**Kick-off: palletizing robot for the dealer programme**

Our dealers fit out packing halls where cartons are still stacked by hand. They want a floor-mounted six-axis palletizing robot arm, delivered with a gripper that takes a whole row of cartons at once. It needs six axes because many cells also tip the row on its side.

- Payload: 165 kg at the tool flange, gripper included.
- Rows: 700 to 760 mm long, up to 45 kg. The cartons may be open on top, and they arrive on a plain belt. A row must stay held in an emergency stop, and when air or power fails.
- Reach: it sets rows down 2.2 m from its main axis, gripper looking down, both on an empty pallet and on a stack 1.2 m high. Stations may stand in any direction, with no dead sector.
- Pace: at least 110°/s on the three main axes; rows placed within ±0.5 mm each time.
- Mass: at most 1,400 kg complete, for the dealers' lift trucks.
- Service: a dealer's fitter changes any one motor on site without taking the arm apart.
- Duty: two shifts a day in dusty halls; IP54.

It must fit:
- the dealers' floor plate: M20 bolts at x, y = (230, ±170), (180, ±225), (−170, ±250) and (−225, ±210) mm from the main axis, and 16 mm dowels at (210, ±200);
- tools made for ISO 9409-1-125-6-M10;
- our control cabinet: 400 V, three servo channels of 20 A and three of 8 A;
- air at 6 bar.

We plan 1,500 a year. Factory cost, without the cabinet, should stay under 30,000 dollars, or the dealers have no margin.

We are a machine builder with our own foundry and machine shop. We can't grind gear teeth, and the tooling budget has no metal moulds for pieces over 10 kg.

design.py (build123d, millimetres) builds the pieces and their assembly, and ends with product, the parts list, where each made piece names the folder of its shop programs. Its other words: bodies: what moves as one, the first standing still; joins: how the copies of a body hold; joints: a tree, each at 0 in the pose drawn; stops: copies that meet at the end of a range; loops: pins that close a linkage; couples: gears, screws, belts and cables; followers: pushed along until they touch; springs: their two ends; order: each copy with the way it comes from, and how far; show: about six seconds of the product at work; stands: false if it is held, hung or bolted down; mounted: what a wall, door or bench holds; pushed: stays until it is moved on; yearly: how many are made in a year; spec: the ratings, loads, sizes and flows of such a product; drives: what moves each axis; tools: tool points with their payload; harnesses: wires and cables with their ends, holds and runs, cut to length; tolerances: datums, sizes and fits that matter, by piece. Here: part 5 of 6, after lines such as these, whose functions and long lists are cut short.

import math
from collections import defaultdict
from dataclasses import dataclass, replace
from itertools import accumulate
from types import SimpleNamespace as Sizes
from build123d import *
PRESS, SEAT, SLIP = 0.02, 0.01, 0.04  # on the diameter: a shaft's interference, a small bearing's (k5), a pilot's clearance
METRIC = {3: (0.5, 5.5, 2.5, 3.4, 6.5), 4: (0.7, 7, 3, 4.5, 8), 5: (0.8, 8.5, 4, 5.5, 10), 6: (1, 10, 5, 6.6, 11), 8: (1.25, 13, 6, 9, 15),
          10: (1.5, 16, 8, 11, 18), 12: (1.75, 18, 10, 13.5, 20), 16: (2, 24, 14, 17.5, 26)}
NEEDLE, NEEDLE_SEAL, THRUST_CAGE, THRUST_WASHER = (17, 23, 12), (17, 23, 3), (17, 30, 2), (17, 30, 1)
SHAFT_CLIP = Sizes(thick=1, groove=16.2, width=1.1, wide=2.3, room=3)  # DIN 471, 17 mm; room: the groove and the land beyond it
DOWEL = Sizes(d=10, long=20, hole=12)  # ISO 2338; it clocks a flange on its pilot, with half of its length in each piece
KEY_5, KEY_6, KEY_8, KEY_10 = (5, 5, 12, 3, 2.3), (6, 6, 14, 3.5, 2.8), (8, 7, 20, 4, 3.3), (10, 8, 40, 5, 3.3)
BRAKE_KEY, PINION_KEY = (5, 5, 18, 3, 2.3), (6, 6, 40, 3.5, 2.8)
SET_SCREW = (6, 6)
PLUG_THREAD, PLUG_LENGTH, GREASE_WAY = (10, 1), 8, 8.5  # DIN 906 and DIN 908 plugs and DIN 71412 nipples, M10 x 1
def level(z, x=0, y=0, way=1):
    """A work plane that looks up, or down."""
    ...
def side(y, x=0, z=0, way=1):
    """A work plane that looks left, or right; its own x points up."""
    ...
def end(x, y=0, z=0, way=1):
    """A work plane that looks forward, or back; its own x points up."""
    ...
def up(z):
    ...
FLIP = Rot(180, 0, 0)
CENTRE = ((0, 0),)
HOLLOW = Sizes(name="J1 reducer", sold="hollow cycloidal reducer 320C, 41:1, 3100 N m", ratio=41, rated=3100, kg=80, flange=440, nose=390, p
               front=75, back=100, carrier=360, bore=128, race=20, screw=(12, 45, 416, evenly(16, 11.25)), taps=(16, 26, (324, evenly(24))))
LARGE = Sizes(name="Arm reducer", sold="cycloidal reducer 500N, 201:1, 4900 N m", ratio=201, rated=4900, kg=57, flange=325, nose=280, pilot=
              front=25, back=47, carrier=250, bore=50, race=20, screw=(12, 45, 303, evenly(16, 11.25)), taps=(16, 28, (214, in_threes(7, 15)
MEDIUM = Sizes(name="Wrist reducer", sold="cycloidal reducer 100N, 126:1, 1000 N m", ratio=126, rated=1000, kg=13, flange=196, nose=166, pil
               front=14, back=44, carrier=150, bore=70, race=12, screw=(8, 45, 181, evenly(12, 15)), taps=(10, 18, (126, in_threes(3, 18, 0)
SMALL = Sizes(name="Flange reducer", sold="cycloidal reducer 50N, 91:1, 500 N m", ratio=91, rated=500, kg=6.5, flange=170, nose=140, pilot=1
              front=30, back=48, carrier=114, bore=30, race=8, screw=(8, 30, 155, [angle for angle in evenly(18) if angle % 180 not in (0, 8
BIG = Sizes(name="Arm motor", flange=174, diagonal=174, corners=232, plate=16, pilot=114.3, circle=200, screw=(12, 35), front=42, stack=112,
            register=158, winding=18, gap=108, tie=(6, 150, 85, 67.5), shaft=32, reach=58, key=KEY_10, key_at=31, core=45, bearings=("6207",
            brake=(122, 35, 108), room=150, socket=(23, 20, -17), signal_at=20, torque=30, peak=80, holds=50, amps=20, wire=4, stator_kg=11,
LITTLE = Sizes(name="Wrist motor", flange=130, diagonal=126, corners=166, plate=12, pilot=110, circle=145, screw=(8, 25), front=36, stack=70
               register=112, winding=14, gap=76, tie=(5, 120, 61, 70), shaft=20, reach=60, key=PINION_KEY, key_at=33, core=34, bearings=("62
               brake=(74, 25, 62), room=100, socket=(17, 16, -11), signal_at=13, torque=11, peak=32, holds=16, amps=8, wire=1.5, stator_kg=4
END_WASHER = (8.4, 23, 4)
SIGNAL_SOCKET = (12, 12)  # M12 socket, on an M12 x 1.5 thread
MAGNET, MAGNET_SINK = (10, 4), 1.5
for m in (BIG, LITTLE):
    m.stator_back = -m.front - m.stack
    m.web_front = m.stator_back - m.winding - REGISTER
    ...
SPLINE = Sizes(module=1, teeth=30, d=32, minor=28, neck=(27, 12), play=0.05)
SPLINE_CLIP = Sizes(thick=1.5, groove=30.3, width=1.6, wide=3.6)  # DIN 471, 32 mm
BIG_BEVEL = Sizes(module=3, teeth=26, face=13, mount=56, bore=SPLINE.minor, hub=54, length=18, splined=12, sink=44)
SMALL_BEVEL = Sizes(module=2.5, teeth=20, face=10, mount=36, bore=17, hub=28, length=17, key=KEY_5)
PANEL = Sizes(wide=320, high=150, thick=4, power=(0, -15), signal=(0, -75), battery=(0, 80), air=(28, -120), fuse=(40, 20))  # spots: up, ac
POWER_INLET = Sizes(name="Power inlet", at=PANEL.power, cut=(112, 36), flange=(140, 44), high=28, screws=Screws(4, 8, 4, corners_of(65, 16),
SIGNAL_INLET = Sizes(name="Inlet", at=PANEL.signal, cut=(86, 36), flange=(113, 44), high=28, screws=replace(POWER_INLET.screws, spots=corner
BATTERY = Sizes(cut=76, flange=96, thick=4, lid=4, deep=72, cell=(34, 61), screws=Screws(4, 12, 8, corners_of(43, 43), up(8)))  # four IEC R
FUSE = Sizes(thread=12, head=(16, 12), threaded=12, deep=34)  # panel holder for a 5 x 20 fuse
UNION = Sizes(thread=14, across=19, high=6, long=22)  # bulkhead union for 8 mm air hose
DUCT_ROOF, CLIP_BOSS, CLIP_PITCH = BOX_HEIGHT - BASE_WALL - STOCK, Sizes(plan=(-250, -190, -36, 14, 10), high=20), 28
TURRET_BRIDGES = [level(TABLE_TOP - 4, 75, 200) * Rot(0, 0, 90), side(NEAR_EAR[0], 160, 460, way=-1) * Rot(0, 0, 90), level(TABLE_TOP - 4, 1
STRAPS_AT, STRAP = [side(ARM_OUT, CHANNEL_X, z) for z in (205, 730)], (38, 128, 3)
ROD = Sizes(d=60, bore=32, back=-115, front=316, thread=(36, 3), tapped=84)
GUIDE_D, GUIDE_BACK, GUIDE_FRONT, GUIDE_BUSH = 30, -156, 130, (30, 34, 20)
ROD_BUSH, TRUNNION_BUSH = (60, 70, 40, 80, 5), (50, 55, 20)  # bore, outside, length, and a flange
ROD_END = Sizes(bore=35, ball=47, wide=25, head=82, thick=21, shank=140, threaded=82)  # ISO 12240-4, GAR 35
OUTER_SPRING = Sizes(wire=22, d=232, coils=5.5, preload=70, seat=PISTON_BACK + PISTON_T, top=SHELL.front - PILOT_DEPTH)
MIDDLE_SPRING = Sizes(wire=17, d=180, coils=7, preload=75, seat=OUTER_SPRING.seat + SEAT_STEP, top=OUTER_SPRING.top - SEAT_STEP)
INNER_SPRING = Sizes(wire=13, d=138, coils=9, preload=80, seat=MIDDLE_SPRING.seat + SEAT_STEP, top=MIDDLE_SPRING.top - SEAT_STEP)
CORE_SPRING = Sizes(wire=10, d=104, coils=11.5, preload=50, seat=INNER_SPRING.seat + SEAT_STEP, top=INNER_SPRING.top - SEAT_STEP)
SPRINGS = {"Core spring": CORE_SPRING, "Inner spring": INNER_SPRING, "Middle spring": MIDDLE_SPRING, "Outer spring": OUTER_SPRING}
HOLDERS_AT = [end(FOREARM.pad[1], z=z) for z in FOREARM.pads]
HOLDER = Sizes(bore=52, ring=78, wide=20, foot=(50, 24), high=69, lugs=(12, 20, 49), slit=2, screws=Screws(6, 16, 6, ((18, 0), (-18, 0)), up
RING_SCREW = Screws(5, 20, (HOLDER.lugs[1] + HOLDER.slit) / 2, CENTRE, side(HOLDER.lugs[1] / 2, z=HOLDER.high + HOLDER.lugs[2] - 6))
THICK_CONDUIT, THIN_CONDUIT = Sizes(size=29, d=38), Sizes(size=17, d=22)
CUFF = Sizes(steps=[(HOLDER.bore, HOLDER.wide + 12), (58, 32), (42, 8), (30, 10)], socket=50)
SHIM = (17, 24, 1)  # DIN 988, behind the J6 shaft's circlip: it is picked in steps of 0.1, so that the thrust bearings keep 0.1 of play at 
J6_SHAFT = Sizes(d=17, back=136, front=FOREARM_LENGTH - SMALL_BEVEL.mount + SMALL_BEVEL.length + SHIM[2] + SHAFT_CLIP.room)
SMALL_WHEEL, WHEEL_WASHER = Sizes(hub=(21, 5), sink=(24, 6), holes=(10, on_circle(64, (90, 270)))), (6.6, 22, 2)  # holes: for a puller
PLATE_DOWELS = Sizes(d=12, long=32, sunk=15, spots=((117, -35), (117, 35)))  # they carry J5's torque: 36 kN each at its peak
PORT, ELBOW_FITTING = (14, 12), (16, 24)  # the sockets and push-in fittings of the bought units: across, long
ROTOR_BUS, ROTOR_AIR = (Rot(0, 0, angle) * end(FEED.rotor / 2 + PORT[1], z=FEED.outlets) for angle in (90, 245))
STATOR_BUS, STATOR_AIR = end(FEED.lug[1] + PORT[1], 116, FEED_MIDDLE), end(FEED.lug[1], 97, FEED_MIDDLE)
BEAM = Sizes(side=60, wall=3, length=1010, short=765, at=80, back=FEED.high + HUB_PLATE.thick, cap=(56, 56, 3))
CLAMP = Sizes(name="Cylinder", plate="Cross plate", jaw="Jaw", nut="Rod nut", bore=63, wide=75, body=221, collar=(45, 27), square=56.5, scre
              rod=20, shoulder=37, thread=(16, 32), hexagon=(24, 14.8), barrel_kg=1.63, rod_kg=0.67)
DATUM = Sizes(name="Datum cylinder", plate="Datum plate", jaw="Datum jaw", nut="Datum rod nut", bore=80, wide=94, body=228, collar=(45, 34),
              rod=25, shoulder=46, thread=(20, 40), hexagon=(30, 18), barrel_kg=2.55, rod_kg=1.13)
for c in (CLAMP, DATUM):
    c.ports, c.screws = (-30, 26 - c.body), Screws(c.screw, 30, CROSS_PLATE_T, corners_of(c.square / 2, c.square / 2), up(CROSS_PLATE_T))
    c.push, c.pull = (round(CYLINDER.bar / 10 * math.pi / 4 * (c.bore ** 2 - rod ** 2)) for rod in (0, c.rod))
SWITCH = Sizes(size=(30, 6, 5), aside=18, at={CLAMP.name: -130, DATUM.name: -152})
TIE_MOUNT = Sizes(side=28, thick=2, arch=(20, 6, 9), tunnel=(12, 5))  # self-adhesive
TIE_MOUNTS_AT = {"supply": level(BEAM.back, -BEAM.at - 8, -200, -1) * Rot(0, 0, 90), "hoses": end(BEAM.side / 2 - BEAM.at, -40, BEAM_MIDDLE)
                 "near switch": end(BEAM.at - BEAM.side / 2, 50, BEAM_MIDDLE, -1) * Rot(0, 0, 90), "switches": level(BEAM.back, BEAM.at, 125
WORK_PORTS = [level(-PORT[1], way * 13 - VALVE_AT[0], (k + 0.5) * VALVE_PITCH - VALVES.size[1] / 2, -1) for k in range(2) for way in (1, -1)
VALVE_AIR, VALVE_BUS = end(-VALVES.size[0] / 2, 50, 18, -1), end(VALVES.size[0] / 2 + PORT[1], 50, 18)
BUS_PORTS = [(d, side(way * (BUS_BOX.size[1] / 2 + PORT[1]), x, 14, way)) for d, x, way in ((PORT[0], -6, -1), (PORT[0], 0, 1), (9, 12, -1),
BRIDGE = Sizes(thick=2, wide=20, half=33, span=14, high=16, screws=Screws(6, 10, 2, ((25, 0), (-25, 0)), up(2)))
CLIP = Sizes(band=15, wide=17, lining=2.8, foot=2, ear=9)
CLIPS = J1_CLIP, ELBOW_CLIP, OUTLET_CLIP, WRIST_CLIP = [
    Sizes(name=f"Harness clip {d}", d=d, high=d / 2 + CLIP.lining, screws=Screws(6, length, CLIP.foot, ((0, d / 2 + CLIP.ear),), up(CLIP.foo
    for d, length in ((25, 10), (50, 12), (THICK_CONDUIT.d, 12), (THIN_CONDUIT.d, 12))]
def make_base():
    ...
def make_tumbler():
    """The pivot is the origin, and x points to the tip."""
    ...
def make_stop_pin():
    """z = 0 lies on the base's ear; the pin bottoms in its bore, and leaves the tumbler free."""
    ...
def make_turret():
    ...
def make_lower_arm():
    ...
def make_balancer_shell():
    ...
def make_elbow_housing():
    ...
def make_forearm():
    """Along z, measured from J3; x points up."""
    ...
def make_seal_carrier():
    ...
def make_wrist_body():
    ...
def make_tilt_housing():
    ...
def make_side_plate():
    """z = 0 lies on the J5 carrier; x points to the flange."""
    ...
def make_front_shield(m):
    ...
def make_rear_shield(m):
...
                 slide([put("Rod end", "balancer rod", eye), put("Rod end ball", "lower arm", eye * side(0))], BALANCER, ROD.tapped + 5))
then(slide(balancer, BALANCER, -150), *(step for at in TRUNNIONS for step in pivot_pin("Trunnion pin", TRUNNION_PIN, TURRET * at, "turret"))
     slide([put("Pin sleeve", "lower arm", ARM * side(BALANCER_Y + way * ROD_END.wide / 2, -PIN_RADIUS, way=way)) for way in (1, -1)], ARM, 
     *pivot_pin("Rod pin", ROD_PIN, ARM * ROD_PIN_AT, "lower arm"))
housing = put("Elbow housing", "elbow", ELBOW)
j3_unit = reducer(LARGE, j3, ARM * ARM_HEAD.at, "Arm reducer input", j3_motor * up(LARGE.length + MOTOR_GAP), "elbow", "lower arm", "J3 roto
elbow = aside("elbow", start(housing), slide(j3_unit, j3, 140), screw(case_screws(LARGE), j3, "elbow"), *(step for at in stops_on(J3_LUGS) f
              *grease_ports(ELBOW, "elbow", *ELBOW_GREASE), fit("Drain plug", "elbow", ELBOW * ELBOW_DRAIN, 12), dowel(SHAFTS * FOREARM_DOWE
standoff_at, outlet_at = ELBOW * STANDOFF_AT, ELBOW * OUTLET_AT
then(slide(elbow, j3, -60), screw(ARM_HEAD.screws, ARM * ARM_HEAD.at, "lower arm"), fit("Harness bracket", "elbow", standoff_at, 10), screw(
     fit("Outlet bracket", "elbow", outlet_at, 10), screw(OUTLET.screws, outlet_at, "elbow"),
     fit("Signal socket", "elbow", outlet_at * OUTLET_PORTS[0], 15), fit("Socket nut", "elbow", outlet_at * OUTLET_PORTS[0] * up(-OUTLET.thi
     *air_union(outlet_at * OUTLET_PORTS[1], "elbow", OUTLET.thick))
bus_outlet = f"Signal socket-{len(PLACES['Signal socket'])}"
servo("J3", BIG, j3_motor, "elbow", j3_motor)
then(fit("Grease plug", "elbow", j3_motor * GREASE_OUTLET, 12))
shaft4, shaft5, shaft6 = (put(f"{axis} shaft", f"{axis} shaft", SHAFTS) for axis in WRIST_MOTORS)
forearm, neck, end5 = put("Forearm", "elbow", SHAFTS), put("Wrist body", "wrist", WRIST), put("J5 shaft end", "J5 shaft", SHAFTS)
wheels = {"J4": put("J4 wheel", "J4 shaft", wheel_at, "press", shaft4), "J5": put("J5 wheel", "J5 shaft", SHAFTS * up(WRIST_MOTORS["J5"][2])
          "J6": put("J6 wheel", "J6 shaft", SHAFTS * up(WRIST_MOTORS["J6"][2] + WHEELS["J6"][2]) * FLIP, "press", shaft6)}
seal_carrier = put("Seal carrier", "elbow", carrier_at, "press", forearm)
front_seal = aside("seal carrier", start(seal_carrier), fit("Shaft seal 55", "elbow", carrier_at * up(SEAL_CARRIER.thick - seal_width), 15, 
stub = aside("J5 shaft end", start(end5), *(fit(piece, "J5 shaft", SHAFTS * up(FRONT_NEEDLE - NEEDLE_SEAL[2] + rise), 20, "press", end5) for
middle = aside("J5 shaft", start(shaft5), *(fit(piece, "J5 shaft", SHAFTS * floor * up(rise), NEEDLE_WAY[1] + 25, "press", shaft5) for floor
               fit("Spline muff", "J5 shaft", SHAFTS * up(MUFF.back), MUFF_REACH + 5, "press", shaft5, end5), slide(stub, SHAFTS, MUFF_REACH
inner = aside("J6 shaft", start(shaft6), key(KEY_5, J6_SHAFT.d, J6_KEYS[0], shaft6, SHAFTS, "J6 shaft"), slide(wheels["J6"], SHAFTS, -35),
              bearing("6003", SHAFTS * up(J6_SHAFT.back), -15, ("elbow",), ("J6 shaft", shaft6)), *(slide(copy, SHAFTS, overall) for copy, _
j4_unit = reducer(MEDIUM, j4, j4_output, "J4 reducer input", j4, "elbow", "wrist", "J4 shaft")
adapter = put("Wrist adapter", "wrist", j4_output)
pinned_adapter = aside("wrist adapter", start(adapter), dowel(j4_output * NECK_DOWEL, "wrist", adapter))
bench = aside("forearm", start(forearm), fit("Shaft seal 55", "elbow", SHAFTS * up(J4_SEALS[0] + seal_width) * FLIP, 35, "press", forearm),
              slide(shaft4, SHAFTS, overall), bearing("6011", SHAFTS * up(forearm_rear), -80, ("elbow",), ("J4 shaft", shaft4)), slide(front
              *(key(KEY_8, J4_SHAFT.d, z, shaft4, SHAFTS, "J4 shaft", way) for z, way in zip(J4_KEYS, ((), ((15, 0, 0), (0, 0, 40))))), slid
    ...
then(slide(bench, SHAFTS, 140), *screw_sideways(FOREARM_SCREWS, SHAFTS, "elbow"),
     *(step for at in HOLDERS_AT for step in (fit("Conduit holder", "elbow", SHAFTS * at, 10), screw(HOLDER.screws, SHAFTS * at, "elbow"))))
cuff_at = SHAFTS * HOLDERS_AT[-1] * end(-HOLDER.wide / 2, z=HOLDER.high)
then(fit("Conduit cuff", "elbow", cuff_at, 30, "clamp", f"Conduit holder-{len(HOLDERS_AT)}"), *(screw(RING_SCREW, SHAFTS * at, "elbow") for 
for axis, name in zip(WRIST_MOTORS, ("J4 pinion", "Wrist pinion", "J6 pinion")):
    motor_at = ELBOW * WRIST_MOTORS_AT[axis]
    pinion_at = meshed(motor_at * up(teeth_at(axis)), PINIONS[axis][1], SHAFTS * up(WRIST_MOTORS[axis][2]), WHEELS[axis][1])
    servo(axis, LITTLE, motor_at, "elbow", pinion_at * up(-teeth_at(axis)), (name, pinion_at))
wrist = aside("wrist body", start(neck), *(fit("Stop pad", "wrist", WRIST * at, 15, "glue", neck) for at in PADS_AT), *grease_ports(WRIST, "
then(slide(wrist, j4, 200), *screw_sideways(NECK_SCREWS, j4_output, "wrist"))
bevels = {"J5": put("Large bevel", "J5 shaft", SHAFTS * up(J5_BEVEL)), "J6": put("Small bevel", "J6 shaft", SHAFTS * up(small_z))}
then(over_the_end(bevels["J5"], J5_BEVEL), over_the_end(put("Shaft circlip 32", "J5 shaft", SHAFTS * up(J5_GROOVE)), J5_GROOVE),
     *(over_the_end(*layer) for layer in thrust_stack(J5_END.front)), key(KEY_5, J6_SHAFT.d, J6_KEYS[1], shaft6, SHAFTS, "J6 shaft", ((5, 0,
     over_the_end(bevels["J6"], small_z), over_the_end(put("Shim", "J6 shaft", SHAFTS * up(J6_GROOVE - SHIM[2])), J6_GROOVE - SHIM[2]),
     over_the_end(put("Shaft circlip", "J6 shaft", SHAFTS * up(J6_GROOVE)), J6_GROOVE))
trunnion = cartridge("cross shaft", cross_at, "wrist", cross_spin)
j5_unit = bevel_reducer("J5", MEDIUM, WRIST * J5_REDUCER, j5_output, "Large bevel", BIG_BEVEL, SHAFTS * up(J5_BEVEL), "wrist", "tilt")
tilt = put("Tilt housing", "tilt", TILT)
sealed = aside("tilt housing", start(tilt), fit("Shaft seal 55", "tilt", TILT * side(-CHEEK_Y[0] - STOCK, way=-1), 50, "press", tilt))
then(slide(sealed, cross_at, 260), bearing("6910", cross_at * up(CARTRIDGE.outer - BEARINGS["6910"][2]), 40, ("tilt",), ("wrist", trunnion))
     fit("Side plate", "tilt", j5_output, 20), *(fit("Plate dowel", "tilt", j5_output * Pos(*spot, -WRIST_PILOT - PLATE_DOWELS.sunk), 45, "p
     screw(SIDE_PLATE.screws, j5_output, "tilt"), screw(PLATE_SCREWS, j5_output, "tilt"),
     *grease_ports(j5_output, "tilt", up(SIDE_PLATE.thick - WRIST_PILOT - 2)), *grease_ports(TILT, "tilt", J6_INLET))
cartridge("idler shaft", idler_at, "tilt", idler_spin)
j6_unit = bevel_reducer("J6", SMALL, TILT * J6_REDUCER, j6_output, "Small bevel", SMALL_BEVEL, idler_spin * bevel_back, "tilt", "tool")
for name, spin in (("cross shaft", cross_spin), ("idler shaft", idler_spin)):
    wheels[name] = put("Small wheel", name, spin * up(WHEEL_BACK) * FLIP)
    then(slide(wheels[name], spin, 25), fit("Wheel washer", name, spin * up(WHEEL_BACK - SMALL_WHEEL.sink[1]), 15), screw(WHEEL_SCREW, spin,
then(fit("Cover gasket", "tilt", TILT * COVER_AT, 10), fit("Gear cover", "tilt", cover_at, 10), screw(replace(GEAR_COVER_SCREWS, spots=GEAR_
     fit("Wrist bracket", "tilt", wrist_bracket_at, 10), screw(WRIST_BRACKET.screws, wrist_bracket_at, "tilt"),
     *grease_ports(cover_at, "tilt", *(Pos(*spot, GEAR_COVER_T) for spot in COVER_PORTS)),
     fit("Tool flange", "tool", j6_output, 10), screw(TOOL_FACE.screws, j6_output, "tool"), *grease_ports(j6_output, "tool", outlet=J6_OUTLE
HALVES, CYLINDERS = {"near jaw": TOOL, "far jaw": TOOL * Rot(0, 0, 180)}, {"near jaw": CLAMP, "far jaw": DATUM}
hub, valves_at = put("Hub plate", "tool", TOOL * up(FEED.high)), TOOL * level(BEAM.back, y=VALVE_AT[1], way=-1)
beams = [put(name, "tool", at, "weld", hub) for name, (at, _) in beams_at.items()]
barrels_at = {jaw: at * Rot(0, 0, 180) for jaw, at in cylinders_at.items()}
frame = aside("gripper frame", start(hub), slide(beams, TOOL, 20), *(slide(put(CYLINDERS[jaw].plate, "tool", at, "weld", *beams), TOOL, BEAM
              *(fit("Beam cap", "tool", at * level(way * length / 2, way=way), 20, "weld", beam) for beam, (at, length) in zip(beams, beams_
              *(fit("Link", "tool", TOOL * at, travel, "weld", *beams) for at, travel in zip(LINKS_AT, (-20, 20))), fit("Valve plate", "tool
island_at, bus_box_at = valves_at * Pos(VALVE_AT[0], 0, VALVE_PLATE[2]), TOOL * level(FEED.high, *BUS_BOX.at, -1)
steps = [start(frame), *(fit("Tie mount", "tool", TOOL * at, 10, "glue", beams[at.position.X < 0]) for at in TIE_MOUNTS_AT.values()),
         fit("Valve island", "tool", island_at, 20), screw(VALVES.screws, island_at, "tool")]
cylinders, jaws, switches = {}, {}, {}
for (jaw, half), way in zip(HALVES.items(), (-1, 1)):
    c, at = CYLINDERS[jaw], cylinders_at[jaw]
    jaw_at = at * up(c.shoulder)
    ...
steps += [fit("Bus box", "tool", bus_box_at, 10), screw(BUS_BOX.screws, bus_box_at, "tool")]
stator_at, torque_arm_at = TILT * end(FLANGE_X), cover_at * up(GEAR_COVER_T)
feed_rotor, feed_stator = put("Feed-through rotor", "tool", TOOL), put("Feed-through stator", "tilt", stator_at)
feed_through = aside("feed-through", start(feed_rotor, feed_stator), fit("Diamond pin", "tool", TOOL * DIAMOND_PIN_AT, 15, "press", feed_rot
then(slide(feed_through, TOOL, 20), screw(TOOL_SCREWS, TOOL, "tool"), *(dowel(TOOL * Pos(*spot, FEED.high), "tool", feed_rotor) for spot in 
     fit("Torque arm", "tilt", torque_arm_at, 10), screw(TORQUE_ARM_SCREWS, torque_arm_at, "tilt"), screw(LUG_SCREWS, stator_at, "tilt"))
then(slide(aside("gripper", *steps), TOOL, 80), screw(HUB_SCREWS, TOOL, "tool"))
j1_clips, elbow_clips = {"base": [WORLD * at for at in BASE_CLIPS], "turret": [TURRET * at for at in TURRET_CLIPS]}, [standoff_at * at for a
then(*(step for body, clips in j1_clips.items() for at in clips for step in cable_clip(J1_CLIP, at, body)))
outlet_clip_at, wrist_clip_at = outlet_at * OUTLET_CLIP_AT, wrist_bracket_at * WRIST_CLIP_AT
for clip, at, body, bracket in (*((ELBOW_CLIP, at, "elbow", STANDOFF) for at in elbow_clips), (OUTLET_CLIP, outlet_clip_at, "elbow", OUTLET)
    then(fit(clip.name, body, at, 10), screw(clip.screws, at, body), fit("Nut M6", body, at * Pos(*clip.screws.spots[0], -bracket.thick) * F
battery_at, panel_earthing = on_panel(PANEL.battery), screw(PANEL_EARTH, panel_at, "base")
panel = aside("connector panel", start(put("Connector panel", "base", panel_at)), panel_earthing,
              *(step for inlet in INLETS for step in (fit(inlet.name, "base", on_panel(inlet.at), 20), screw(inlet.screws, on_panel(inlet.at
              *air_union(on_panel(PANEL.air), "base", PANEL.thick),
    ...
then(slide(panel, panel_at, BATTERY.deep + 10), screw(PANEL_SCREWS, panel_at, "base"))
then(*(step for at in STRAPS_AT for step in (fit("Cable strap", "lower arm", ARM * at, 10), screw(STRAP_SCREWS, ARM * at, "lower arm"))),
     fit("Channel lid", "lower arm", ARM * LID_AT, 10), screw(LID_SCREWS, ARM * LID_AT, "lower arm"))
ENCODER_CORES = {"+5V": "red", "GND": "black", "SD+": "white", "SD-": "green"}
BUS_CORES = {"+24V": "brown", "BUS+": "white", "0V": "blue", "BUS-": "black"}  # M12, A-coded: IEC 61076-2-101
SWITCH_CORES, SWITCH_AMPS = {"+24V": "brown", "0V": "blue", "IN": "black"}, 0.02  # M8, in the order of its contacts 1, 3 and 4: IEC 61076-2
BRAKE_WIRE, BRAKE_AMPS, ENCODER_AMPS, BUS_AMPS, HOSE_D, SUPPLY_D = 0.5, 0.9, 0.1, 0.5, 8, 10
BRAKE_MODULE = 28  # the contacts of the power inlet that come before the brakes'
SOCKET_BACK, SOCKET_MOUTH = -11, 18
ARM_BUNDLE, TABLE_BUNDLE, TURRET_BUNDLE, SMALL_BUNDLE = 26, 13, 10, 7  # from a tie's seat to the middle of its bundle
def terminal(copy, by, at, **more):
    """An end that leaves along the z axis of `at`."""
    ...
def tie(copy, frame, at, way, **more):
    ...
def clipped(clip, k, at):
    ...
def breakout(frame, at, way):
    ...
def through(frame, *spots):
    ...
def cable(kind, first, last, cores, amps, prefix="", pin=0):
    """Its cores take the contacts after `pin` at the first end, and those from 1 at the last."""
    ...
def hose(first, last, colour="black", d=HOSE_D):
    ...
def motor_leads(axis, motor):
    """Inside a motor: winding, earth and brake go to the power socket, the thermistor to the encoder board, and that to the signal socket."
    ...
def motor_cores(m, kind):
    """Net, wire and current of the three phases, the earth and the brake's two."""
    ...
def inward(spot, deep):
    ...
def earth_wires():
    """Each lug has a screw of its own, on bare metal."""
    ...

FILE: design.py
def arm_harness():
    """From the connector panel through J1, round J2 and J3, to the six motors and the outlets on the elbow."""
    ends = {"power": terminal("Connector panel-1", "heavy-duty 40", inward(PANEL.power, 12), drawn="Power inlet-1", amps=40, mm2=6),
            "signal": terminal("Connector panel-1", "heavy-duty 40", inward(PANEL.signal, 12), drawn="Inlet-1", amps=10, keyed="a smaller housing"),
            "air in": terminal("Air union-2", "fitting", inward(PANEL.air, UNION.long)), "battery": terminal("Battery box-1", "solder", inward(PANEL.battery, BATTERY.deep - BATTERY.thick), pitch=10),
            "fuse": terminal("Fuse holder-1", "solder", inward(PANEL.fuse, FUSE.deep), pitch=5),
            "bus out": terminal(bus_outlet, "solder", outlet_at * OUTLET_PORTS[0] * up(SOCKET_BACK) * FLIP, pitch=2),
            "air out": terminal("Air union-1", "fitting", outlet_at * OUTLET_PORTS[1] * up(-UNION.long) * FLIP)}
    cables = [hose("air in", "air out"), cable("4x0.25 screened robot cable", "signal", "bus out", BUS_CORES, [BUS_AMPS] * 4, pin=24)]
    exits = {"J1": (TURRET, 0, 0, -1), "J2": (TURRET, 0, 1, 0), "J3": (ELBOW, 0, 0, 1), "J4": (ELBOW, 1, 0, 0), "J5": (ELBOW, 0, 0, -1), "J6": (ELBOW, 0, 0, -1)}
    wires, fed_from = [["BAT+", "battery.1", "fuse.1", "AWG24 flex orange", 0.01]], ("fuse.2", "battery.2")
    for k, (axis, motor) in enumerate(MOTORS.items()):
        power, signal = (motor.at * socket * up(SOCKET_MOUTH) for socket in motor.m.sockets)
        ends |= {f"{axis} power": terminal(motor.power, f"M{motor.m.socket[0]} 6", power, exit=heading(*exits[axis]), keyed="keyway turned for each axis"),
                 f"{axis} encoder": terminal(motor.signal, "M12 8", signal, exit=heading(*exits[axis]), keyed="keyway turned for each axis")}
        pins = [*(4 * k + n for n in (1, 2, 3, 4)), *(BRAKE_MODULE + 2 * k + n for n in (1, 2))]
        wires += [[f"{axis} {net}", f"power.{pin}", f"{axis} power.{n}", size, amps] for n, (pin, (net, size, amps)) in enumerate(zip(pins, motor_cores(motor.m, "PTFE flex 600 V")), 1)]
        cables.append(cable("4x0.25 screened robot cable", "signal", f"{axis} encoder", ENCODER_CORES, [ENCODER_AMPS] * 4, f"{axis} ", 4 * k))
        fed = f"{axis} encoder.5", f"{axis} encoder.6"
        wires += [[net, first, last, f"AWG24 flex {colour}", 0.01] for net, first, last, colour in zip(("VBAT", "BAT 0V"), fed_from, fed, ("orange", "blue"))]
        fed_from = fed
    holds = {**{f"J1 clip {k}": clipped(J1_CLIP, k, at) for k, at in enumerate([*j1_clips["base"], *j1_clips["turret"]], 1)},
             **{name: tie(f"Cable bridge-{k}", TURRET * at, (0, 0, BRIDGE.high + bundle), (1, 0, 0))
                for k, (name, bundle, at) in enumerate(zip(("table", "wall", "far side"), (TABLE_BUNDLE, ARM_BUNDLE, TURRET_BUNDLE), TURRET_BRIDGES), 1)},
             "fork": breakout(TURRET, (135, -70, 600), (0, 0, -1)),
             **{name: tie(f"Cable strap-{k}", ARM * at, (0, 0, -ARM_BUNDLE), (1, 0, 0), after=f"Cable strap-{k}") for k, (name, at) in enumerate(zip(("foot", "head"), STRAPS_AT), 1)},
             **{f"elbow clip {k}": clipped(ELBOW_CLIP, k, at) for k, at in enumerate(elbow_clips, 1)},
             "under J4": breakout(ELBOW, (80, 125, 200), (-1, -1, 0)), "behind": breakout(ELBOW, (-130, -90, 150), (0, -1, 0))}
    sleeved = lambda *via: {"via": list(via), "cover": "grey sleeve"}
    branches = {"J1": ("far side", 320, 335), "J2": ("far side", 290, 290), "J3": ("behind", 210, 185), "J4": ("under J4", 160, 145), "J5": ("behind", 215, 195), "J6": ("behind", 215, 160)}
    led_past = {"J1": through(TURRET, (240, -150, 450), (150, -175, 480)), "J2": through(TURRET, (290, -130, 470))}
    runs = [*({"via": [end, length, "J1 clip 1"], "cover": "sleeve"} for end, length in (("power", 195), ("signal", 212))),
            *([end, length, "J1 clip 1"] for end, length in (("air in", 222), ("battery", 162), ("fuse", 175))),
            sleeved("J1 clip 1", CLIP_PITCH, "J1 clip 2", 815, *through(WORLD, (-90, 0, 90), (-10, 0, 170), (0, 0, 280), (0, 0, 450)), "J1 clip 3", CLIP_PITCH, "J1 clip 4",
                    330, *through(TURRET, (45, -8, 795), (105, -45, 740)), "fork"),
            sleeved("fork", 250, point(TURRET, 120, -85, 450), "far side"),
            sleeved("fork", 390, *through(TURRET, (100, -20, 480), (75, 100, 440)), "table", 190, point(TURRET, 100, 290, 440), "wall"),
            {"via": ["wall", 705, *through(TURRET, (350, 335, 450), (470, 335, 600), (420, 320, 770)), "foot", 535, "head",
                     730, *through(ELBOW, (140, 335, -150), (185, 365, 40), (195, 340, 195)), "elbow clip 1", CLIP_PITCH, "elbow clip 2"], "cover": "grey sleeve 50"},
            sleeved("elbow clip 2", 175, "under J4", 370, point(ELBOW, -110, 50, 175), "behind"),
            *({"via": [fork, length, *led_past.get(axis, ()), f"{axis} {plug}"], "cover": "sleeve"}
              for axis, (fork, *lengths) in branches.items() for plug, length in zip(("power", "encoder"), lengths)),
            *(["behind", length, point(ELBOW, 40, -240, 112), end] for end, length in (("bus out", 410), ("air out", 375)))]
    return {"name": "Arm", "after": "@gripper", "ends": ends, "holds": holds, "runs": runs, "wires": wires, "cables": cables}


def elbow_fitting(at):
    """The mouth of a swivel elbow that stands on `at`; it looks along x."""
    return at * end(ELBOW_FITTING[0] / 2, z=ELBOW_FITTING[1] - ELBOW_FITTING[0] / 2)


def tool_harness():
    """From the outlets on the elbow along the forearm to the feed-through's stator, in conduits; the loop beside the wrist serves the whole ranges of J4 and J5."""
    ends = {"bus in": terminal(bus_outlet, "M12 8", outlet_at * OUTLET_PORTS[0] * up(SOCKET_MOUTH)), "air in": terminal("Air union-1", "fitting", outlet_at * OUTLET_PORTS[1] * up(UNION.high + 8)),
            "bus out": terminal(feed_stator, "M12 4", stator_at * STATOR_BUS, exit=heading(TILT, -1, 0, 0)),
            "air out": terminal(feed_stator, "fitting", elbow_fitting(stator_at * STATOR_AIR * Rot(0, 0, 180)))}
    holds = {"outlet clip": clipped(OUTLET_CLIP, 1, outlet_clip_at), "wrist clip": clipped(WRIST_CLIP, 1, wrist_clip_at),
             **{name: {"by": "Conduit cuff-1", "at": point(cuff_at, 0, 0, z), "along": heading(cuff_at)} for name, z in (("cuff in", CUFF.socket - 25), ("cuff out", CUFF.socket + 20))}}
    rings = [point(SHAFTS * at, 0, 0, HOLDER.high - (HOLDER.bore - THICK_CONDUIT.d) / 2 + 1) for at in HOLDERS_AT[:-1]]
    runs = [["bus in", 71, "outlet clip"], ["air in", 120, "outlet clip"],
            {"via": ["outlet clip", 800, *through(ELBOW, (175, -225, 345), (225, -145, 395), (285, -75, 392), (350, -25, 380)), *rings, "cuff in"], "cover": f"conduit {THICK_CONDUIT.size}"},
            ["cuff in", 45, "cuff out"],
            {"via": ["cuff out", 1340, *through(ELBOW, (940, -20, 385), (1050, -170, 380), (1120, -370, 320), (1190, -490, 190), (1250, -430, 60), (1290, -250, 35)), "wrist clip"],
             "cover": f"conduit {THIN_CONDUIT.size}"},
            *(["wrist clip", length, point(TILT, 100, -145, 48), point(TILT, 165, y, 72), end] for end, length, y in (("bus out", 205, -125), ("air out", 215, -110)))]
    return {"name": "Tool", "ends": ends, "holds": holds, "runs": runs, "cables": [hose("air in", "air out"), cable("4x0.25 screened robot cable", "bus in", "bus out", BUS_CORES, [BUS_AMPS] * 4)]}


def gripper_lines():
    """From the feed-through's rotor to the bus box and the valves, from the box to the switches, and from the valves between the beams to both ends of each cylinder."""
    ties = {name: tie(f"Tie mount-{k}", TOOL * at, (0, 0, TIE_MOUNT.arch[2] + bundle), (1, 0, 0))
            for k, ((name, at), bundle) in enumerate(zip(TIE_MOUNTS_AT.items(), (SUPPLY_D / 2 + 0.5, SMALL_BUNDLE, 2, 4)), 1)}
    bus_in, bus_out, *inputs = (bus_box_at * port for _, port in BUS_PORTS)
    yield {"name": "Bus cable", "runs": [["rotor", 160, "box"]], "cables": [cable("4x0.25 screened cable", "rotor", "box", BUS_CORES, [BUS_AMPS] * 4)],
           "ends": {"rotor": terminal(feed_rotor, "M12 4", TOOL * ROTOR_BUS, exit=heading(TOOL, 1, 0, 0)), "box": terminal("Bus box-1", "M12 4", bus_in)}}
    yield {"name": "Valve cable", "runs": [["box", 120, "valves"]], "cables": [cable("4x0.25 screened cable", "box", "valves", BUS_CORES, [BUS_AMPS] * 4)],
           "ends": {"box": terminal("Bus box-1", "M12 4", bus_out), "valves": terminal("Valve island-1", "M12 4", island_at * VALVE_BUS, exit=heading(TOOL, 0, 1, 0))}}
    yield {"name": "Supply hose", "runs": [["rotor", 140, "beam", 120, "valves"]], "holds": {"beam": ties["supply"]}, "cables": [hose("rotor", "valves", "white", SUPPLY_D)],
           "ends": {"rotor": terminal(feed_rotor, "fitting", TOOL * ROTOR_AIR), "valves": terminal("Valve island-1", "fitting", elbow_fitting(island_at * VALVE_AIR * Rot(0, 0, -90)))}}
    ends = {jaw: terminal(switch, "lead", at * level(SWITCH.size[2], 4 - SWITCH.size[0] / 2), pitch=1) for jaw, (switch, at) in switches.items()}
    ends |= {f"{jaw} input": terminal("Bus box-1", "M8 3", port, keyed="numbered sleeves") for jaw, port in zip(switches, inputs)}
    yield {"name": "Switch cables", "ends": ends, "holds": {"inside": ties["near switch"], "back": ties["switches"]},
           "runs": [["near jaw", 260, "inside", 135, *through(TOOL, (36, 100, 80), (42, 122, 56)), "back"], ["far jaw", 120, point(TOOL, 30, 135, 65), "back"],
                    *(["back", 175, point(TOOL, 125, 90, 45), f"{jaw} input"] for jaw in switches)],
           "cables": [cable("3x0.14 cable", jaw, f"{jaw} input", SWITCH_CORES, [SWITCH_AMPS] * 3, f"{jaw} ") for jaw in switches]}

    def fitting(jaw, k, way):
        """The elbow at a cylinder's front or rear port; it looks along y."""
        _, y, z = (TOOL.inverse() * barrels_at[jaw] * Pos(0, CYLINDERS[jaw].wide / 2 + PORT[0] / 2 + 1, CYLINDERS[jaw].ports[k])).position
        return terminal(cylinders[jaw][0], "fitting", TOOL * side(y + way * (PORT[0] / 2 + 1), z=z, way=way), after=cylinders[jaw][0])

    # The hoses are pushed into the valves before the cylinders cover them.
    valves = [terminal("Valve island-1", "fitting", island_at * port) for port in WORK_PORTS]
    for k, (way, length) in enumerate(((1, 81), (-1, 140))):
        yield {"name": f"Clamp hose {k + 1}", "after": "Valve island-1", "runs": [["valve", length, "cylinder"]], "cables": [hose("valve", "cylinder", "white")],
               "ends": {"valve": valves[2 + k], "cylinder": fitting("near jaw", k, way)}}
    yield {"name": "Datum hoses", "after": "Valve island-1", "holds": {"beam": ties["hoses"]},
           "ends": {"open": valves[0], "close": valves[1], "rear": fitting("far jaw", 1, -1), "front": fitting("far jaw", 0, -1)},
           "runs": [["open", 200, "beam"], ["close", 190, "beam"], ["beam", 145, "rear"], ["beam", 320, point(TOOL, -30, 120, 95), "front"]], "cables": [hose("open", "rear", "white"), hose("close", "front", "white")]}


HARNESSES = [*(leads for axis, motor in MOTORS.items() for leads in motor_leads(axis, motor)), *earth_wires(), arm_harness(), tool_harness(), *gripper_lines()]

def copies(name, piece):
    return [place * piece for place in PLACES[name]]


if __name__ == "__main__":
    assembly = Compound(children=[
        *copies("Base", make_base()),  # Base
        *copies("Turret", make_turret()),  # Turret
        *copies("Swing stop", make_tumbler()),  # Swing stop
        *copies("Stop pin", make_stop_pin()),  # Stop pin
        *copies("Seal carrier", make_seal_carrier()),  # Seal carrier
        *copies("Bearing sleeve", make_bearing_sleeve()),  # Bearing sleeve
        *copies("J5 spacer", make_j5_spacer()),  # J5 spacer
        *copies("Bevel spacer", make_bevel_spacer()),  # Bevel spacer
        *copies("Cover gasket", make_cover_gasket()),  # Cover gasket
        *copies("Fuse holder", make_fuse_holder()),  # Fuse holder
        *copies("Lower arm", make_lower_arm()),  # Lower arm
        *copies("Elbow housing", make_elbow_housing()),  # Elbow housing
        *copies("Forearm", make_forearm()),  # Forearm
        *copies("Wrist body", make_wrist_body()),  # Wrist body
        *copies("Tilt housing", make_tilt_housing()),  # Tilt housing
        *copies("Side plate", make_side_plate()),  # Side plate
        *copies("Gear cover", make_gear_cover()),  # Gear cover
        *copies("Tool flange", make_tool_flange()),  # Tool flange
        *copies("Guard tube", make_guard_tube()),  # Guard tube
        *copies("Centre gear", make_centre_gear()),  # Centre gear
        *copies("Balancer shell", make_balancer_shell()),  # Balancer shell
        *copies("Balancer cover", make_balancer_cover()),  # Balancer cover
        *copies("Piston", make_piston()),  # Piston
        *copies("Balancer rod", make_balancer_rod()),  # Balancer rod
        *copies("Guide rod", make_guide_rod()),  # Guide rod
        *copies("Stop", make_stop()),  # Stop
        *copies("Cable bridge", make_cable_bridge()),  # Cable bridge
        *copies("Harness bracket", make_harness_bracket()),  # Harness bracket
        *copies("Outlet bracket", make_outlet_bracket()),  # Outlet bracket
        *copies("J4 shaft", make_j4_shaft()),  # J4 shaft
        *copies("J5 shaft", make_j5_shaft()),  # J5 shaft
        *copies("J5 shaft end", make_j5_shaft_end()),  # J5 shaft end
        *copies("Spline muff", make_muff()),  # Spline muff
        *copies("J6 shaft", make_j6_shaft()),  # J6 shaft
        *copies("J4 wheel", make_j4_wheel()),  # J4 wheel
        *copies("Bevel shaft", make_bevel_shaft()),  # Bevel shaft
        *copies("Encoder board", make_encoder_board()),  # Encoder board
        *copies("Wrist bracket", make_wrist_bracket()),  # Wrist bracket
        *copies("Torque arm", make_torque_arm()),  # Torque arm
        *copies("Hub plate", make_hub_plate()),  # Hub plate
        *copies("Beam", make_beam(BEAM.length)),  # Beam
        *copies("Short beam", make_beam(BEAM.short)),  # Short beam
        *copies("Cross plate", make_cross_plate(CLAMP)),  # Cross plate
        *copies("Datum plate", make_cross_plate(DATUM)),  # Datum plate
        *copies("Beam cap", make_beam_cap()),  # Beam cap
        *copies("Link", make_link()),  # Link
        *copies("Valve plate", make_valve_plate()),  # Valve plate
        *copies("Jaw", make_jaw(CLAMP)),  # Jaw
        *copies("Datum jaw", make_jaw(DATUM)),  # Datum jaw
        *copies("Guide bar", make_guide_bar()),  # Guide bar
        *copies("Rod bush", make_rod_bush()),  # Rod bush
        *copies("Battery box", make_battery_box()),  # Battery box
        *copies("Power inlet", make_inlet(POWER_INLET)),  # Power inlet
        *copies("Inlet", make_inlet(SIGNAL_INLET)),  # Inlet
        *copies("Valve island", make_valve_island()),  # Valve island
        *copies("Bus box", make_bus_box()),  # Bus box
        *copies("Cylinder barrel", make_cylinder_barrel(CLAMP)),  # Cylinder barrel
        *copies("Datum cylinder barrel", make_cylinder_barrel(DATUM)),  # Datum cylinder barrel
        *copies("Cylinder rod", make_cylinder_rod(CLAMP)),  # Cylinder rod
        *copies("Datum cylinder rod", make_cylinder_rod(DATUM)),  # Datum cylinder rod
        *copies("Cylinder switch", make_switch()),  # Cylinder switch
        *copies("Conduit holder", make_conduit_holder()),  # Conduit holder
        *copies("Tie mount", make_tie_mount()),  # Tie mount
        *copies("Harness clip 25", make_clip(J1_CLIP)),  # Harness clip 25
        *copies("Harness clip 50", make_clip(ELBOW_CLIP)),  # Harness clip 50
        *copies("Harness clip 38", make_clip(OUTLET_CLIP)),  # Harness clip 38
        *copies("Harness clip 22", make_clip(WRIST_CLIP)),  # Harness clip 22
        *copies("Conduit cuff", make_cuff()),  # Conduit cuff
        *copies("Feed-through rotor", make_feed_rotor()),  # Feed-through rotor
        *copies("Feed-through stator", make_feed_stator()),  # Feed-through stator
        *copies("Nut M6", make_hexagon(10, 5.2, ELBOW_CLIP.screws.d, bore=ELBOW_CLIP.screws.d)),  # Nut M6
        *copies("Rod end ball", make_rod_end_ball()),  # Rod end ball
        *copies("Connector panel", make_panel()),  # Connector panel
        *copies("Wrist adapter", make_adapter()),  # Wrist adapter
        *copies("Bearing cartridge", make_cartridge()),  # Bearing cartridge
        *copies("J1 pinion", make_j1_pinion()),  # J1 pinion
        *copies("J4 pinion", make_wrist_pinion("J4")),  # J4 pinion
        *copies("Wrist pinion", make_wrist_pinion("J5")),  # Wrist pinion
        *copies("J6 pinion", make_wrist_pinion("J6")),  # J6 pinion
        *copies("J5 wheel", make_j5_wheel()),  # J5 wheel
        *copies("Small wheel", make_small_wheel()),  # Small wheel
        *copies("Trunnion pin", make_trunnion_pin()),  # Trunnion pin
        *copies("Rod pin", make_rod_pin()),  # Rod pin
        *copies("Pin sleeve", make_pin_sleeve()),  # Pin sleeve
        *copies("J6 wheel", make_j6_wheel()),  # J6 wheel
        *copies("Core spring", make_spring(CORE_SPRING)),  # Core spring
        *copies("Inner spring", make_spring(INNER_SPRING)),  # Inner spring
        *copies("Middle spring", make_spring(MIDDLE_SPRING)),  # Middle spring
        *copies("Outer spring", make_spring(OUTER_SPRING)),  # Outer spring
        *copies("Cable strap", make_cable_strap()),  # Cable strap
        *copies("Channel lid", make_channel_lid()),  # Channel lid
        *copies("Jaw pad", make_jaw_pad()),  # Jaw pad
        *copies("Stop pad", make_stop_pad()),  # Stop pad
        *copies("Large bevel", make_bevel(BIG_BEVEL)),  # Large bevel
        *copies("Small bevel", make_bevel(SMALL_BEVEL)),  # Small bevel
        *copies("J1 reducer input", make_j1_input()),  # J1 reducer input
        *copies("Arm reducer input", make_arm_input()),  # Arm reducer input
        *copies("J4 reducer input", make_j4_input()),  # J4 reducer input
        *copies("J5 reducer input", make_j5_input()),  # J5 reducer input
        *copies("J6 reducer input", make_j6_input()),  # J6 reducer input
        *copies("Signal socket", make_socket(*SIGNAL_SOCKET)),  # Signal socket
        *copies("Encoder magnet", make_cylinder(*MAGNET)),  # Encoder magnet
        *copies("Board screw", make_tapping_screw()),  # Board screw
        *copies("Set screw", make_set_screw(*SET_SCREW)),  # Set screw
        *copies("Needle bearing", make_ring(NEEDLE[0] + SLIP, *NEEDLE[1:])),  # Needle bearing
        *copies("Thrust bearing", make_ring(THRUST_CAGE[0] + SLIP, *THRUST_CAGE[1:], edge=0.1)),  # Thrust bearing
        *copies("Thrust washer", make_ring(THRUST_WASHER[0] + SLIP, *THRUST_WASHER[1:], edge=0.1)),  # Thrust washer
        *copies("Needle seal", make_needle_seal()),  # Needle seal
        *copies("Shaft circlip", make_shaft_clip(SHAFT_CLIP)),  # Shaft circlip
        *copies("Shaft circlip 32", make_shaft_clip(SPLINE_CLIP)),  # Shaft circlip 32
        *copies("Shim", make_ring(SHIM[0] + SLIP, *SHIM[1:], edge=0.1)),  # Shim
        *copies("Wheel washer", make_ring(*WHEEL_WASHER, edge=0.1)),  # Wheel washer
        *copies("End washer", make_ring(*END_WASHER, edge=0.1)),  # End washer
        *copies("Plate dowel", make_cylinder(PLATE_DOWELS.d + SEAT, PLATE_DOWELS.long)),  # Plate dowel
        *copies("Guide bush", make_wrapped_bush(*GUIDE_BUSH)),  # Guide bush
        *copies("Trunnion bush", make_wrapped_bush(*TRUNNION_BUSH)),  # Trunnion bush
        *copies("Rod end", make_rod_end()),  # Rod end
        *copies("Grease nipple", make_hexagon(11, 4, PLUG_THREAD[0], below=5.5, above=[(4.8, 2.5), (6.5, 4)])),  # Grease nipple
        *copies("Grease plug", make_plug()),  # Grease plug
        *copies("Drain plug", make_set_screw(PLUG_THREAD[0], PLUG_LENGTH)),  # Drain plug
        *copies("Air union", make_hexagon(UNION.across, UNION.high, UNION.thread, below=UNION.long, bore=8, above=[(UNION.thread, 8)])),  # Air union
        *copies("Union nut", make_hexagon(UNION.across, UNION.high, UNION.thread, bore=UNION.thread)),  # Union nut
        *copies("Circlip 35", make_circlip(35)),  # Circlip 35
        *copies("Circlip 52", make_circlip(52)),  # Circlip 52
        *copies("Circlip 62", make_circlip(62)),  # Circlip 62
        *copies("Circlip 72", make_circlip(72)),  # Circlip 72
        *copies("Wave washer 6204", make_wave_washer("6204")),  # Wave washer 6204
        *copies("Wave washer 6205", make_wave_washer("6205")),  # Wave washer 6205
        *copies("Socket nut", make_hexagon(18, 6, SIGNAL_SOCKET[1], bore=SIGNAL_SOCKET[1])),  # Socket nut
        *copies("Rod nut", make_hexagon(*CLAMP.hexagon, CLAMP.thread[0], bore=CLAMP.thread[0])),  # Rod nut
        *copies("Datum rod nut", make_hexagon(*DATUM.hexagon, DATUM.thread[0], bore=DATUM.thread[0])),  # Datum rod nut
        *copies("Dowel pin", make_cylinder(DOWEL.d, DOWEL.long)),  # Dowel pin
        *copies("Diamond pin", make_diamond_pin()),  # Diamond pin
        *copies("Cell", make_cylinder(*BATTERY.cell)),  # Cell
        *copies("Battery lid", make_flat((BATTERY.flange, BATTERY.flange, BATTERY.lid), BATTERY.screws)),  # Battery lid
        *copies("Linear bush", make_slider()),  # Linear bush
        *copies("J1 reducer case", make_reducer_case(HOLLOW)),  # J1 reducer case
        *copies("J1 reducer carrier", make_reducer_carrier(HOLLOW)),  # J1 reducer carrier
        *copies("J1 reducer main bearing", make_main_bearing(HOLLOW)),  # J1 reducer main bearing
        *copies("J1 reducer O-ring", make_o_ring(HOLLOW)),  # J1 reducer O-ring
        *copies("Arm reducer case", make_reducer_case(LARGE)),  # Arm reducer case
        *copies("Arm reducer carrier", make_reducer_carrier(LARGE)),  # Arm reducer carrier
        *copies("Arm reducer main bearing", make_main_bearing(LARGE)),  # Arm reducer main bearing
        *copies("Arm reducer O-ring", make_o_ring(LARGE)),  # Arm reducer O-ring
        *copies("Wrist reducer case", make_reducer_case(MEDIUM)),  # Wrist reducer case
        *copies("Wrist reducer carrier", make_reducer_carrier(MEDIUM)),  # Wrist reducer carrier
        *copies("Wrist reducer main bearing", make_main_bearing(MEDIUM)),  # Wrist reducer main bearing
        *copies("Wrist reducer O-ring", make_o_ring(MEDIUM)),  # Wrist reducer O-ring
        *copies("Flange reducer case", make_reducer_case(SMALL)),  # Flange reducer case
        *copies("Flange reducer carrier", make_reducer_carrier(SMALL)),  # Flange reducer carrier
        *copies("Flange reducer main bearing", make_main_bearing(SMALL)),  # Flange reducer main bearing
        *copies("Flange reducer O-ring", make_o_ring(SMALL)),  # Flange reducer O-ring
        *copies("Arm motor front shield", make_front_shield(BIG)),  # Arm motor front shield
        *copies("Arm motor rear shield", make_rear_shield(BIG)),  # Arm motor rear shield
        *copies("Arm motor shaft", make_motor_shaft(BIG)),  # Arm motor shaft
        *copies("Arm motor cap", make_encoder_cap(BIG)),  # Arm motor cap
        *copies("Arm motor stator", make_stator(BIG)),  # Arm motor stator
        *copies("Arm motor rotor", make_rotor(BIG)),  # Arm motor rotor
        *copies("Arm motor brake", make_brake(BIG)),  # Arm motor brake
        *copies("Arm motor brake disc", make_brake_disc(BIG)),  # Arm motor brake disc
        *copies("Arm motor brake hub", make_brake_hub(BIG)),  # Arm motor brake hub
        *copies("Arm motor O-ring", make_flange_ring(BIG)),  # Arm motor O-ring
        *copies("Arm motor power socket", make_socket(*BIG.socket[:2])),  # Arm motor power socket
        *copies("Wrist motor front shield", make_front_shield(LITTLE)),  # Wrist motor front shield
        *copies("Wrist motor rear shield", make_rear_shield(LITTLE)),  # Wrist motor rear shield
        *copies("Wrist motor shaft", make_motor_shaft(LITTLE)),  # Wrist motor shaft
        *copies("Wrist motor cap", make_encoder_cap(LITTLE)),  # Wrist motor cap
        *copies("Wrist motor stator", make_stator(LITTLE)),  # Wrist motor stator
        *copies("Wrist motor rotor", make_rotor(LITTLE)),  # Wrist motor rotor
        *copies("Wrist motor brake", make_brake(LITTLE)),  # Wrist motor brake
        *copies("Wrist motor brake disc", make_brake_disc(LITTLE)),  # Wrist motor brake disc
        *copies("Wrist motor brake hub", make_brake_hub(LITTLE)),  # Wrist motor brake hub
        *copies("Wrist motor O-ring", make_flange_ring(LITTLE)),  # Wrist motor O-ring
        *copies("Wrist motor power socket", make_socket(*LITTLE.socket[:2])),  # Wrist motor power socket
        *copies("Bearing 6003 inner ring", make_bearing_ring("6003", inner=True)),  # Bearing 6003 inner ring
        *copies("Bearing 6003 outer ring", make_bearing_ring("6003", inner=False)),  # Bearing 6003 outer ring
        *copies("Bearing 6007 inner ring", make_bearing_ring("6007", inner=True)),  # Bearing 6007 inner ring
        *copies("Bearing 6007 outer ring", make_bearing_ring("6007", inner=False)),  # Bearing 6007 outer ring
        *copies("Bearing 6011 inner ring", make_bearing_ring("6011", inner=True)),  # Bearing 6011 inner ring
        *copies("Bearing 6011 outer ring", make_bearing_ring("6011", inner=False)),  # Bearing 6011 outer ring
        *copies("Bearing 6204 inner ring", make_bearing_ring("6204", inner=True)),  # Bearing 6204 inner ring
        *copies("Bearing 6204 outer ring", make_bearing_ring("6204", inner=False)),  # Bearing 6204 outer ring
        *copies("Bearing 6205 inner ring", make_bearing_ring("6205", inner=True)),  # Bearing 6205 inner ring
        *copies("Bearing 6205 outer ring", make_bearing_ring("6205", inner=False)),  # Bearing 6205 outer ring
        *copies("Bearing 6207 inner ring", make_bearing_ring("6207", inner=True)),  # Bearing 6207 inner ring
        *copies("Bearing 6207 outer ring", make_bearing_ring("6207", inner=False)),  # Bearing 6207 outer ring
        *copies("Bearing 6910 inner ring", make_bearing_ring("6910", inner=True)),  # Bearing 6910 inner ring
        *copies("Bearing 6910 outer ring", make_bearing_ring("6910", inner=False)),  # Bearing 6910 outer ring
        *copies("Key 5x5x12", make_key(KEY_5)),  # Key 5x5x12
        *copies("Key 5x5x18", make_key(BRAKE_KEY)),  # Key 5x5x18
        *copies("Key 6x6x14", make_key(KEY_6)),  # Key 6x6x14
        *copies("Key 6x6x40", make_key(PINION_KEY)),  # Key 6x6x40
        *copies("Key 8x7x20", make_key(KEY_8)),  # Key 8x7x20
        *copies("Key 10x8x40", make_key(KEY_10)),  # Key 10x8x40
        *copies("Screw M4x8", make_screw(4, 8)),  # Screw M4x8
        *copies("Screw M4x12", make_screw(4, 12)),  # Screw M4x12
        *copies("Screw M4x35", make_screw(4, 35)),  # Screw M4x35
        *copies("Screw M4x45", make_screw(4, 45)),  # Screw M4x45
        *copies("Screw M5x12", make_screw(5, 12)),  # Screw M5x12
        *copies("Screw M5x16", make_screw(5, 16)),  # Screw M5x16
        *copies("Screw M5x20", make_screw(5, 20)),  # Screw M5x20
        *copies("Screw M5x120", make_screw(5, 120)),  # Screw M5x120
        *copies("Screw M6x10", make_screw(6, 10)),  # Screw M6x10
        *copies("Screw M6x12", make_screw(6, 12)),  # Screw M6x12
        *copies("Screw M6x16", make_screw(6, 16)),  # Screw M6x16
        *copies("Screw M6x20", make_screw(6, 20)),  # Screw M6x20
        *copies("Screw M6x35", make_screw(6, 35)),  # Screw M6x35
        *copies("Screw M6x150", make_screw(6, 150)),  # Screw M6x150
        *copies("Screw M8x20", make_screw(8, 20)),  # Screw M8x20
        *copies("Screw M8x25", make_screw(8, 25)),  # Screw M8x25

        *copies("Screw M8x30", make_screw(8, 30)),  # Screw M8x30
        *copies("Screw M8x45", make_screw(8, 45)),  # Screw M8x45
        *copies("Screw M10x25", make_screw(10, 25)),  # Screw M10x25
        *copies("Screw M10x30", make_screw(10, 30)),  # Screw M10x30
        *copies("Screw M10x40", make_screw(10, 40)),  # Screw M10x40
        *copies("Screw M12x35", make_screw(12, 35)),  # Screw M12x35
        *copies("Screw M12x45", make_screw(12, 45)),  # Screw M12x45
        *copies("Screw M16x70", make_screw(16, 70)),  # Screw M16x70
        *copies("Screw M16x80", make_screw(16, 80)),  # Screw M16x80
        *copies("Shaft seal 25", make_seal(25)),  # Shaft seal 25
        *copies("Shaft seal 35", make_seal(35)),  # Shaft seal 35
        *copies("Shaft seal 55", make_seal(55)),  # Shaft seal 55
        *copies("Shaft seal 100", make_seal(100)),  # Shaft seal 100
    ])

# ================================================================ the product
YELLOW, DARK, BLACK, BRIGHT = "#f0d000 paint", "dark grey paint", "black paint", "bright steel"
IRON, ALLOY, STEEL, GEAR_STEEL, TOUGH_STEEL = "ductile iron", "aluminium A356", "mild steel S235", "case-hardening steel 16MnCr5", "alloy steel 42CrMo4"
MADE = {
    "Base": (IRON, DARK), "Turret": (IRON, YELLOW), "Lower arm": (IRON, YELLOW), "Elbow housing": (IRON, YELLOW), "Forearm": (ALLOY, YELLOW), "Balancer shell": (IRON, YELLOW),
    "Wrist body": (IRON, YELLOW), "Tilt housing": (IRON, YELLOW), "Side plate": (IRON, YELLOW), "Wrist adapter": ("steel C45", YELLOW), "Gear cover": (STEEL, YELLOW),
    "Tool flange": (TOUGH_STEEL, "blackened steel"), "Bearing cartridge": ("steel C45", BRIGHT), "Bevel shaft": (TOUGH_STEEL, BRIGHT),
    "J4 shaft": ("steel C45", BRIGHT), **{piece: (TOUGH_STEEL, BRIGHT) for piece in ("J5 shaft", "J5 shaft end", "Spline muff")},
    "J6 shaft": ("hardened shaft steel", BRIGHT), "Seal carrier": ("aluminium 6061-T6", "aluminium"),
    **{ring: ("steel C45", BRIGHT) for ring in ("Bearing sleeve", "J5 spacer", "Bevel spacer")}, "Cover gasket": ("rubber NBR", "black rubber"),
    **{gear: (GEAR_STEEL, BRIGHT) for gear in ("Centre gear", "J1 pinion", "J4 pinion", "Wrist pinion", "J6 pinion", "J4 wheel", "J5 wheel", "J6 wheel", "Small wheel")},
    "Guard tube": ("steel C45", "blackened steel"), "Connector panel": (STEEL, DARK), "Stop": (STEEL, "blackened steel"),
    "Swing stop": ("structural steel S355", DARK), "Stop pin": (TOUGH_STEEL, "blackened steel"),
    "Balancer cover": (IRON, YELLOW), "Piston": (IRON, "cast iron"), "Balancer rod": ("steel C45", "chrome"), "Guide rod": ("steel C45", BRIGHT), "Rod bush": ("phosphor bronze", "bronze"),
    **{spring: ("spring steel", "spring steel") for spring in SPRINGS},
    "Trunnion pin": (TOUGH_STEEL, "blackened steel"), "Rod pin": (TOUGH_STEEL, "blackened steel"), "Pin sleeve": ("steel C45", "blackened steel"),
    "Cable bridge": ("steel DC01", YELLOW), "Harness bracket": (STEEL, YELLOW), "Outlet bracket": (STEEL, YELLOW), "Cable strap": (STEEL, YELLOW), "Channel lid": (STEEL, YELLOW),
    "Stop pad": ("rubber NBR", "black rubber"), "Jaw pad": ("rubber NBR", "black rubber"), "Encoder board": ("FR4", "green"),
    "Wrist bracket": (STEEL, YELLOW), "Torque arm": (STEEL, YELLOW), "Guide bar": ("hardened shaft steel", BRIGHT), **{c.jaw: (STEEL, DARK) for c in (CLAMP, DATUM)},
    **{piece: (STEEL, YELLOW) for piece in ("Hub plate", "Beam", "Short beam", "Beam cap", "Link", "Cross plate", "Datum plate", "Valve plate")},
}
for m in (BIG, LITTLE):
    MADE |= {f"{m.name} front shield": (ALLOY, BLACK), f"{m.name} rear shield": (ALLOY, BLACK), f"{m.name} shaft": (TOUGH_STEEL, BRIGHT), f"{m.name} cap": ("PA6-GF30", "#d8203c plastic")}


def sold(name, finish=BRIGHT, material="steel C45", grams=None, threads=()):
    return {"bought": name, "finish": finish, "material": material, **({"grams": round(grams)} if grams else {}), **({"threads": list(threads)} if threads else {})}


def thread(d, z0, z1, spots=CENTRE, pitch=None, male=False):
    return [{"male": male, "d": d, "pitch": pitch or METRIC[d][0], "from": [x, y, z0], "to": [x, y, z1]} for x, y in spots]


def threads_for(screws, spare):
    """The tapped holes that take these screws."""
    ends = {"from": -screws.grip, "to": -screws.length - spare}
    return [{"male": False, "d": screws.d, "pitch": METRIC[screws.d][0], **{word: point(screws.seat, *spot, z) for word, z in ends.items()}} for spot in screws.spots]


FEED_THROUGH = "rotary feed-through for an ISO 9409-1-125 flange, one air way at 10 bar and four slip rings of 60 V, 2 A"
BOUGHT = {
    "Large bevel": sold(f"hardened and ground Zerol mitre bevel gear, module 3, 26 teeth, bore splined {SPLINE.d} x {SPLINE.module}", material=GEAR_STEEL),
    "Small bevel": sold("hardened and ground Zerol mitre bevel gear, module 2.5, 20 teeth", material=GEAR_STEEL),
    "Needle bearing": sold("drawn cup needle bearing HK1712", material="bearing steel 100Cr6", grams=14),
    "Thrust bearing": sold("axial needle bearing AXK1730", material="bearing steel 100Cr6", grams=5),
    "Thrust washer": sold("hardened axial bearing washer AS1730", material="bearing steel 100Cr6"),
    "Needle seal": sold("needle bearing's lip seal G 17 x 23 x 3, nbr", "black rubber", "rubber NBR"),
    **{name: {**sold(f"shaft circlip DIN 471 {d} x {clip.thick}, groove {clip.groove} x {clip.width}", "blackened steel", "spring steel"), "flexible": True}
       for name, d, clip in (("Shaft circlip", J6_SHAFT.d, SHAFT_CLIP), ("Shaft circlip 32", SPLINE.d, SPLINE_CLIP))},
    "Shim": sold("shim ring DIN 988 {} x {} x {}".format(*SHIM)), "Wheel washer": sold("large washer ISO7094 M6, 22 x 2", "zinc steel"),
    "End washer": sold("hardened heavy washer DIN 6340 M8, 23 x 4", "blackened steel"), "Plate dowel": sold(f"hardened dowel pin {PLATE_DOWELS.d} m6 x {PLATE_DOWELS.long}, steel, ISO 8734"),
    "Guide bush": sold("wrapped composite bush 30 x 34 x 20", "bronze"), "Trunnion bush": sold("wrapped composite bush 50 x 55 x 20", "bronze"),
    "Rod end": sold("rod end 35 mm, M36 x 3", "zinc steel", threads=thread(ROD.thread[0], ROD_END.threaded - ROD_END.shank, -ROD_END.shank, pitch=ROD.thread[1], male=True)),
    "Rod end ball": sold("rod end 35 mm, M36 x 3", material="bearing steel 100Cr6"),
    "Encoder magnet": sold("diametral magnet 10 x 4", "nickel", grams=2), "Board screw": {"bought": "TAPPING 2.9x9.5"}, "Set screw": {"bought": "ISO4026 M6x6"},
    "Signal socket": sold("circular connector M12 A, 8 pins, panel, 30 V, 2 A", "nickel", "brass", 15, thread(SIGNAL_SOCKET[1], 0, -11, pitch=1.5, male=True)),
    "Grease nipple": sold("grease nipple M10x1, DIN 71412 A", "zinc steel", threads=thread(PLUG_THREAD[0], 0, -5.5, pitch=PLUG_THREAD[1], male=True)),
    **{plug: sold(name, "blackened steel", threads=thread(PLUG_THREAD[0], 0, -PLUG_LENGTH, pitch=PLUG_THREAD[1], male=True))
       for plug, name in (("Grease plug", "screw plug DIN908 M10x1"), ("Drain plug", "taper screw plug DIN906 M10x1, steel, hexagon socket 5"))},
    "Air union": sold("push-in bulkhead union, 8 mm tube, 10 bar", "nickel", "brass", threads=thread(UNION.thread, 0, -UNION.long, pitch=1, male=True)),
    "Union nut": sold("bulkhead nut M14 x 1", "nickel", "brass", threads=thread(UNION.thread, 0, UNION.high, pitch=1)),
    "Power inlet": sold("modular heavy-duty bulkhead connector, size 24B, 12 contacts of 40 A and 16 of 16 A at 400 V, 12 of 10 A, and leading earth", "grey paint", "aluminium A380", 420),
    "Inlet": sold("heavy-duty bulkhead connector, size 16B, 40 contacts of 10 A at 250 V, and leading earth", "grey paint", "aluminium A380", 260),
    "Fuse holder": sold("panel fuse holder with fuse 5 x 20, T 0.25 A", "black plastic", "PA6-GF30", 8, thread(FUSE.thread, 0, -FUSE.threaded, pitch=1.5, male=True)),
    "Battery box": sold("panel battery box for four D cells, 6 V", "black plastic", "ABS"), "Battery lid": sold("panel battery box for four D cells, 6 V", "black plastic", "ABS"),
    "Cell": sold("alkaline D cell LR20, 1.5 V", "zinc steel", grams=140),
    "Conduit holder": sold(f"slit ring holder for robot conduit, {HOLDER.bore} mm", "light grey plastic", "PA6", threads=threads_for(RING_SCREW, 0)),
    "Conduit cuff": sold(f"reducing cuff for corrugated conduit, size {THICK_CONDUIT.size} to {THIN_CONDUIT.size}", "black plastic", "PA6"),
    "Tie mount": sold("self-adhesive cable tie mount 28 x 28", "black plastic", "PA6"), "Nut M6": {"bought": "ISO4032 M6", "finish": "blackened steel"},
    **{clip.name: sold(f"DIN 3016-1 steel P-clip with EPDM profile, {clip.d} x {CLIP.band}, for an M{clip.screws.d} screw", "black rubber", grams=0.8 * clip.d) for clip in CLIPS},
    "Cylinder switch": sold("magnetic cylinder switch, PNP, 24 V 0.2 W, with lead and slot clamp", "black plastic", "PA6", 10),
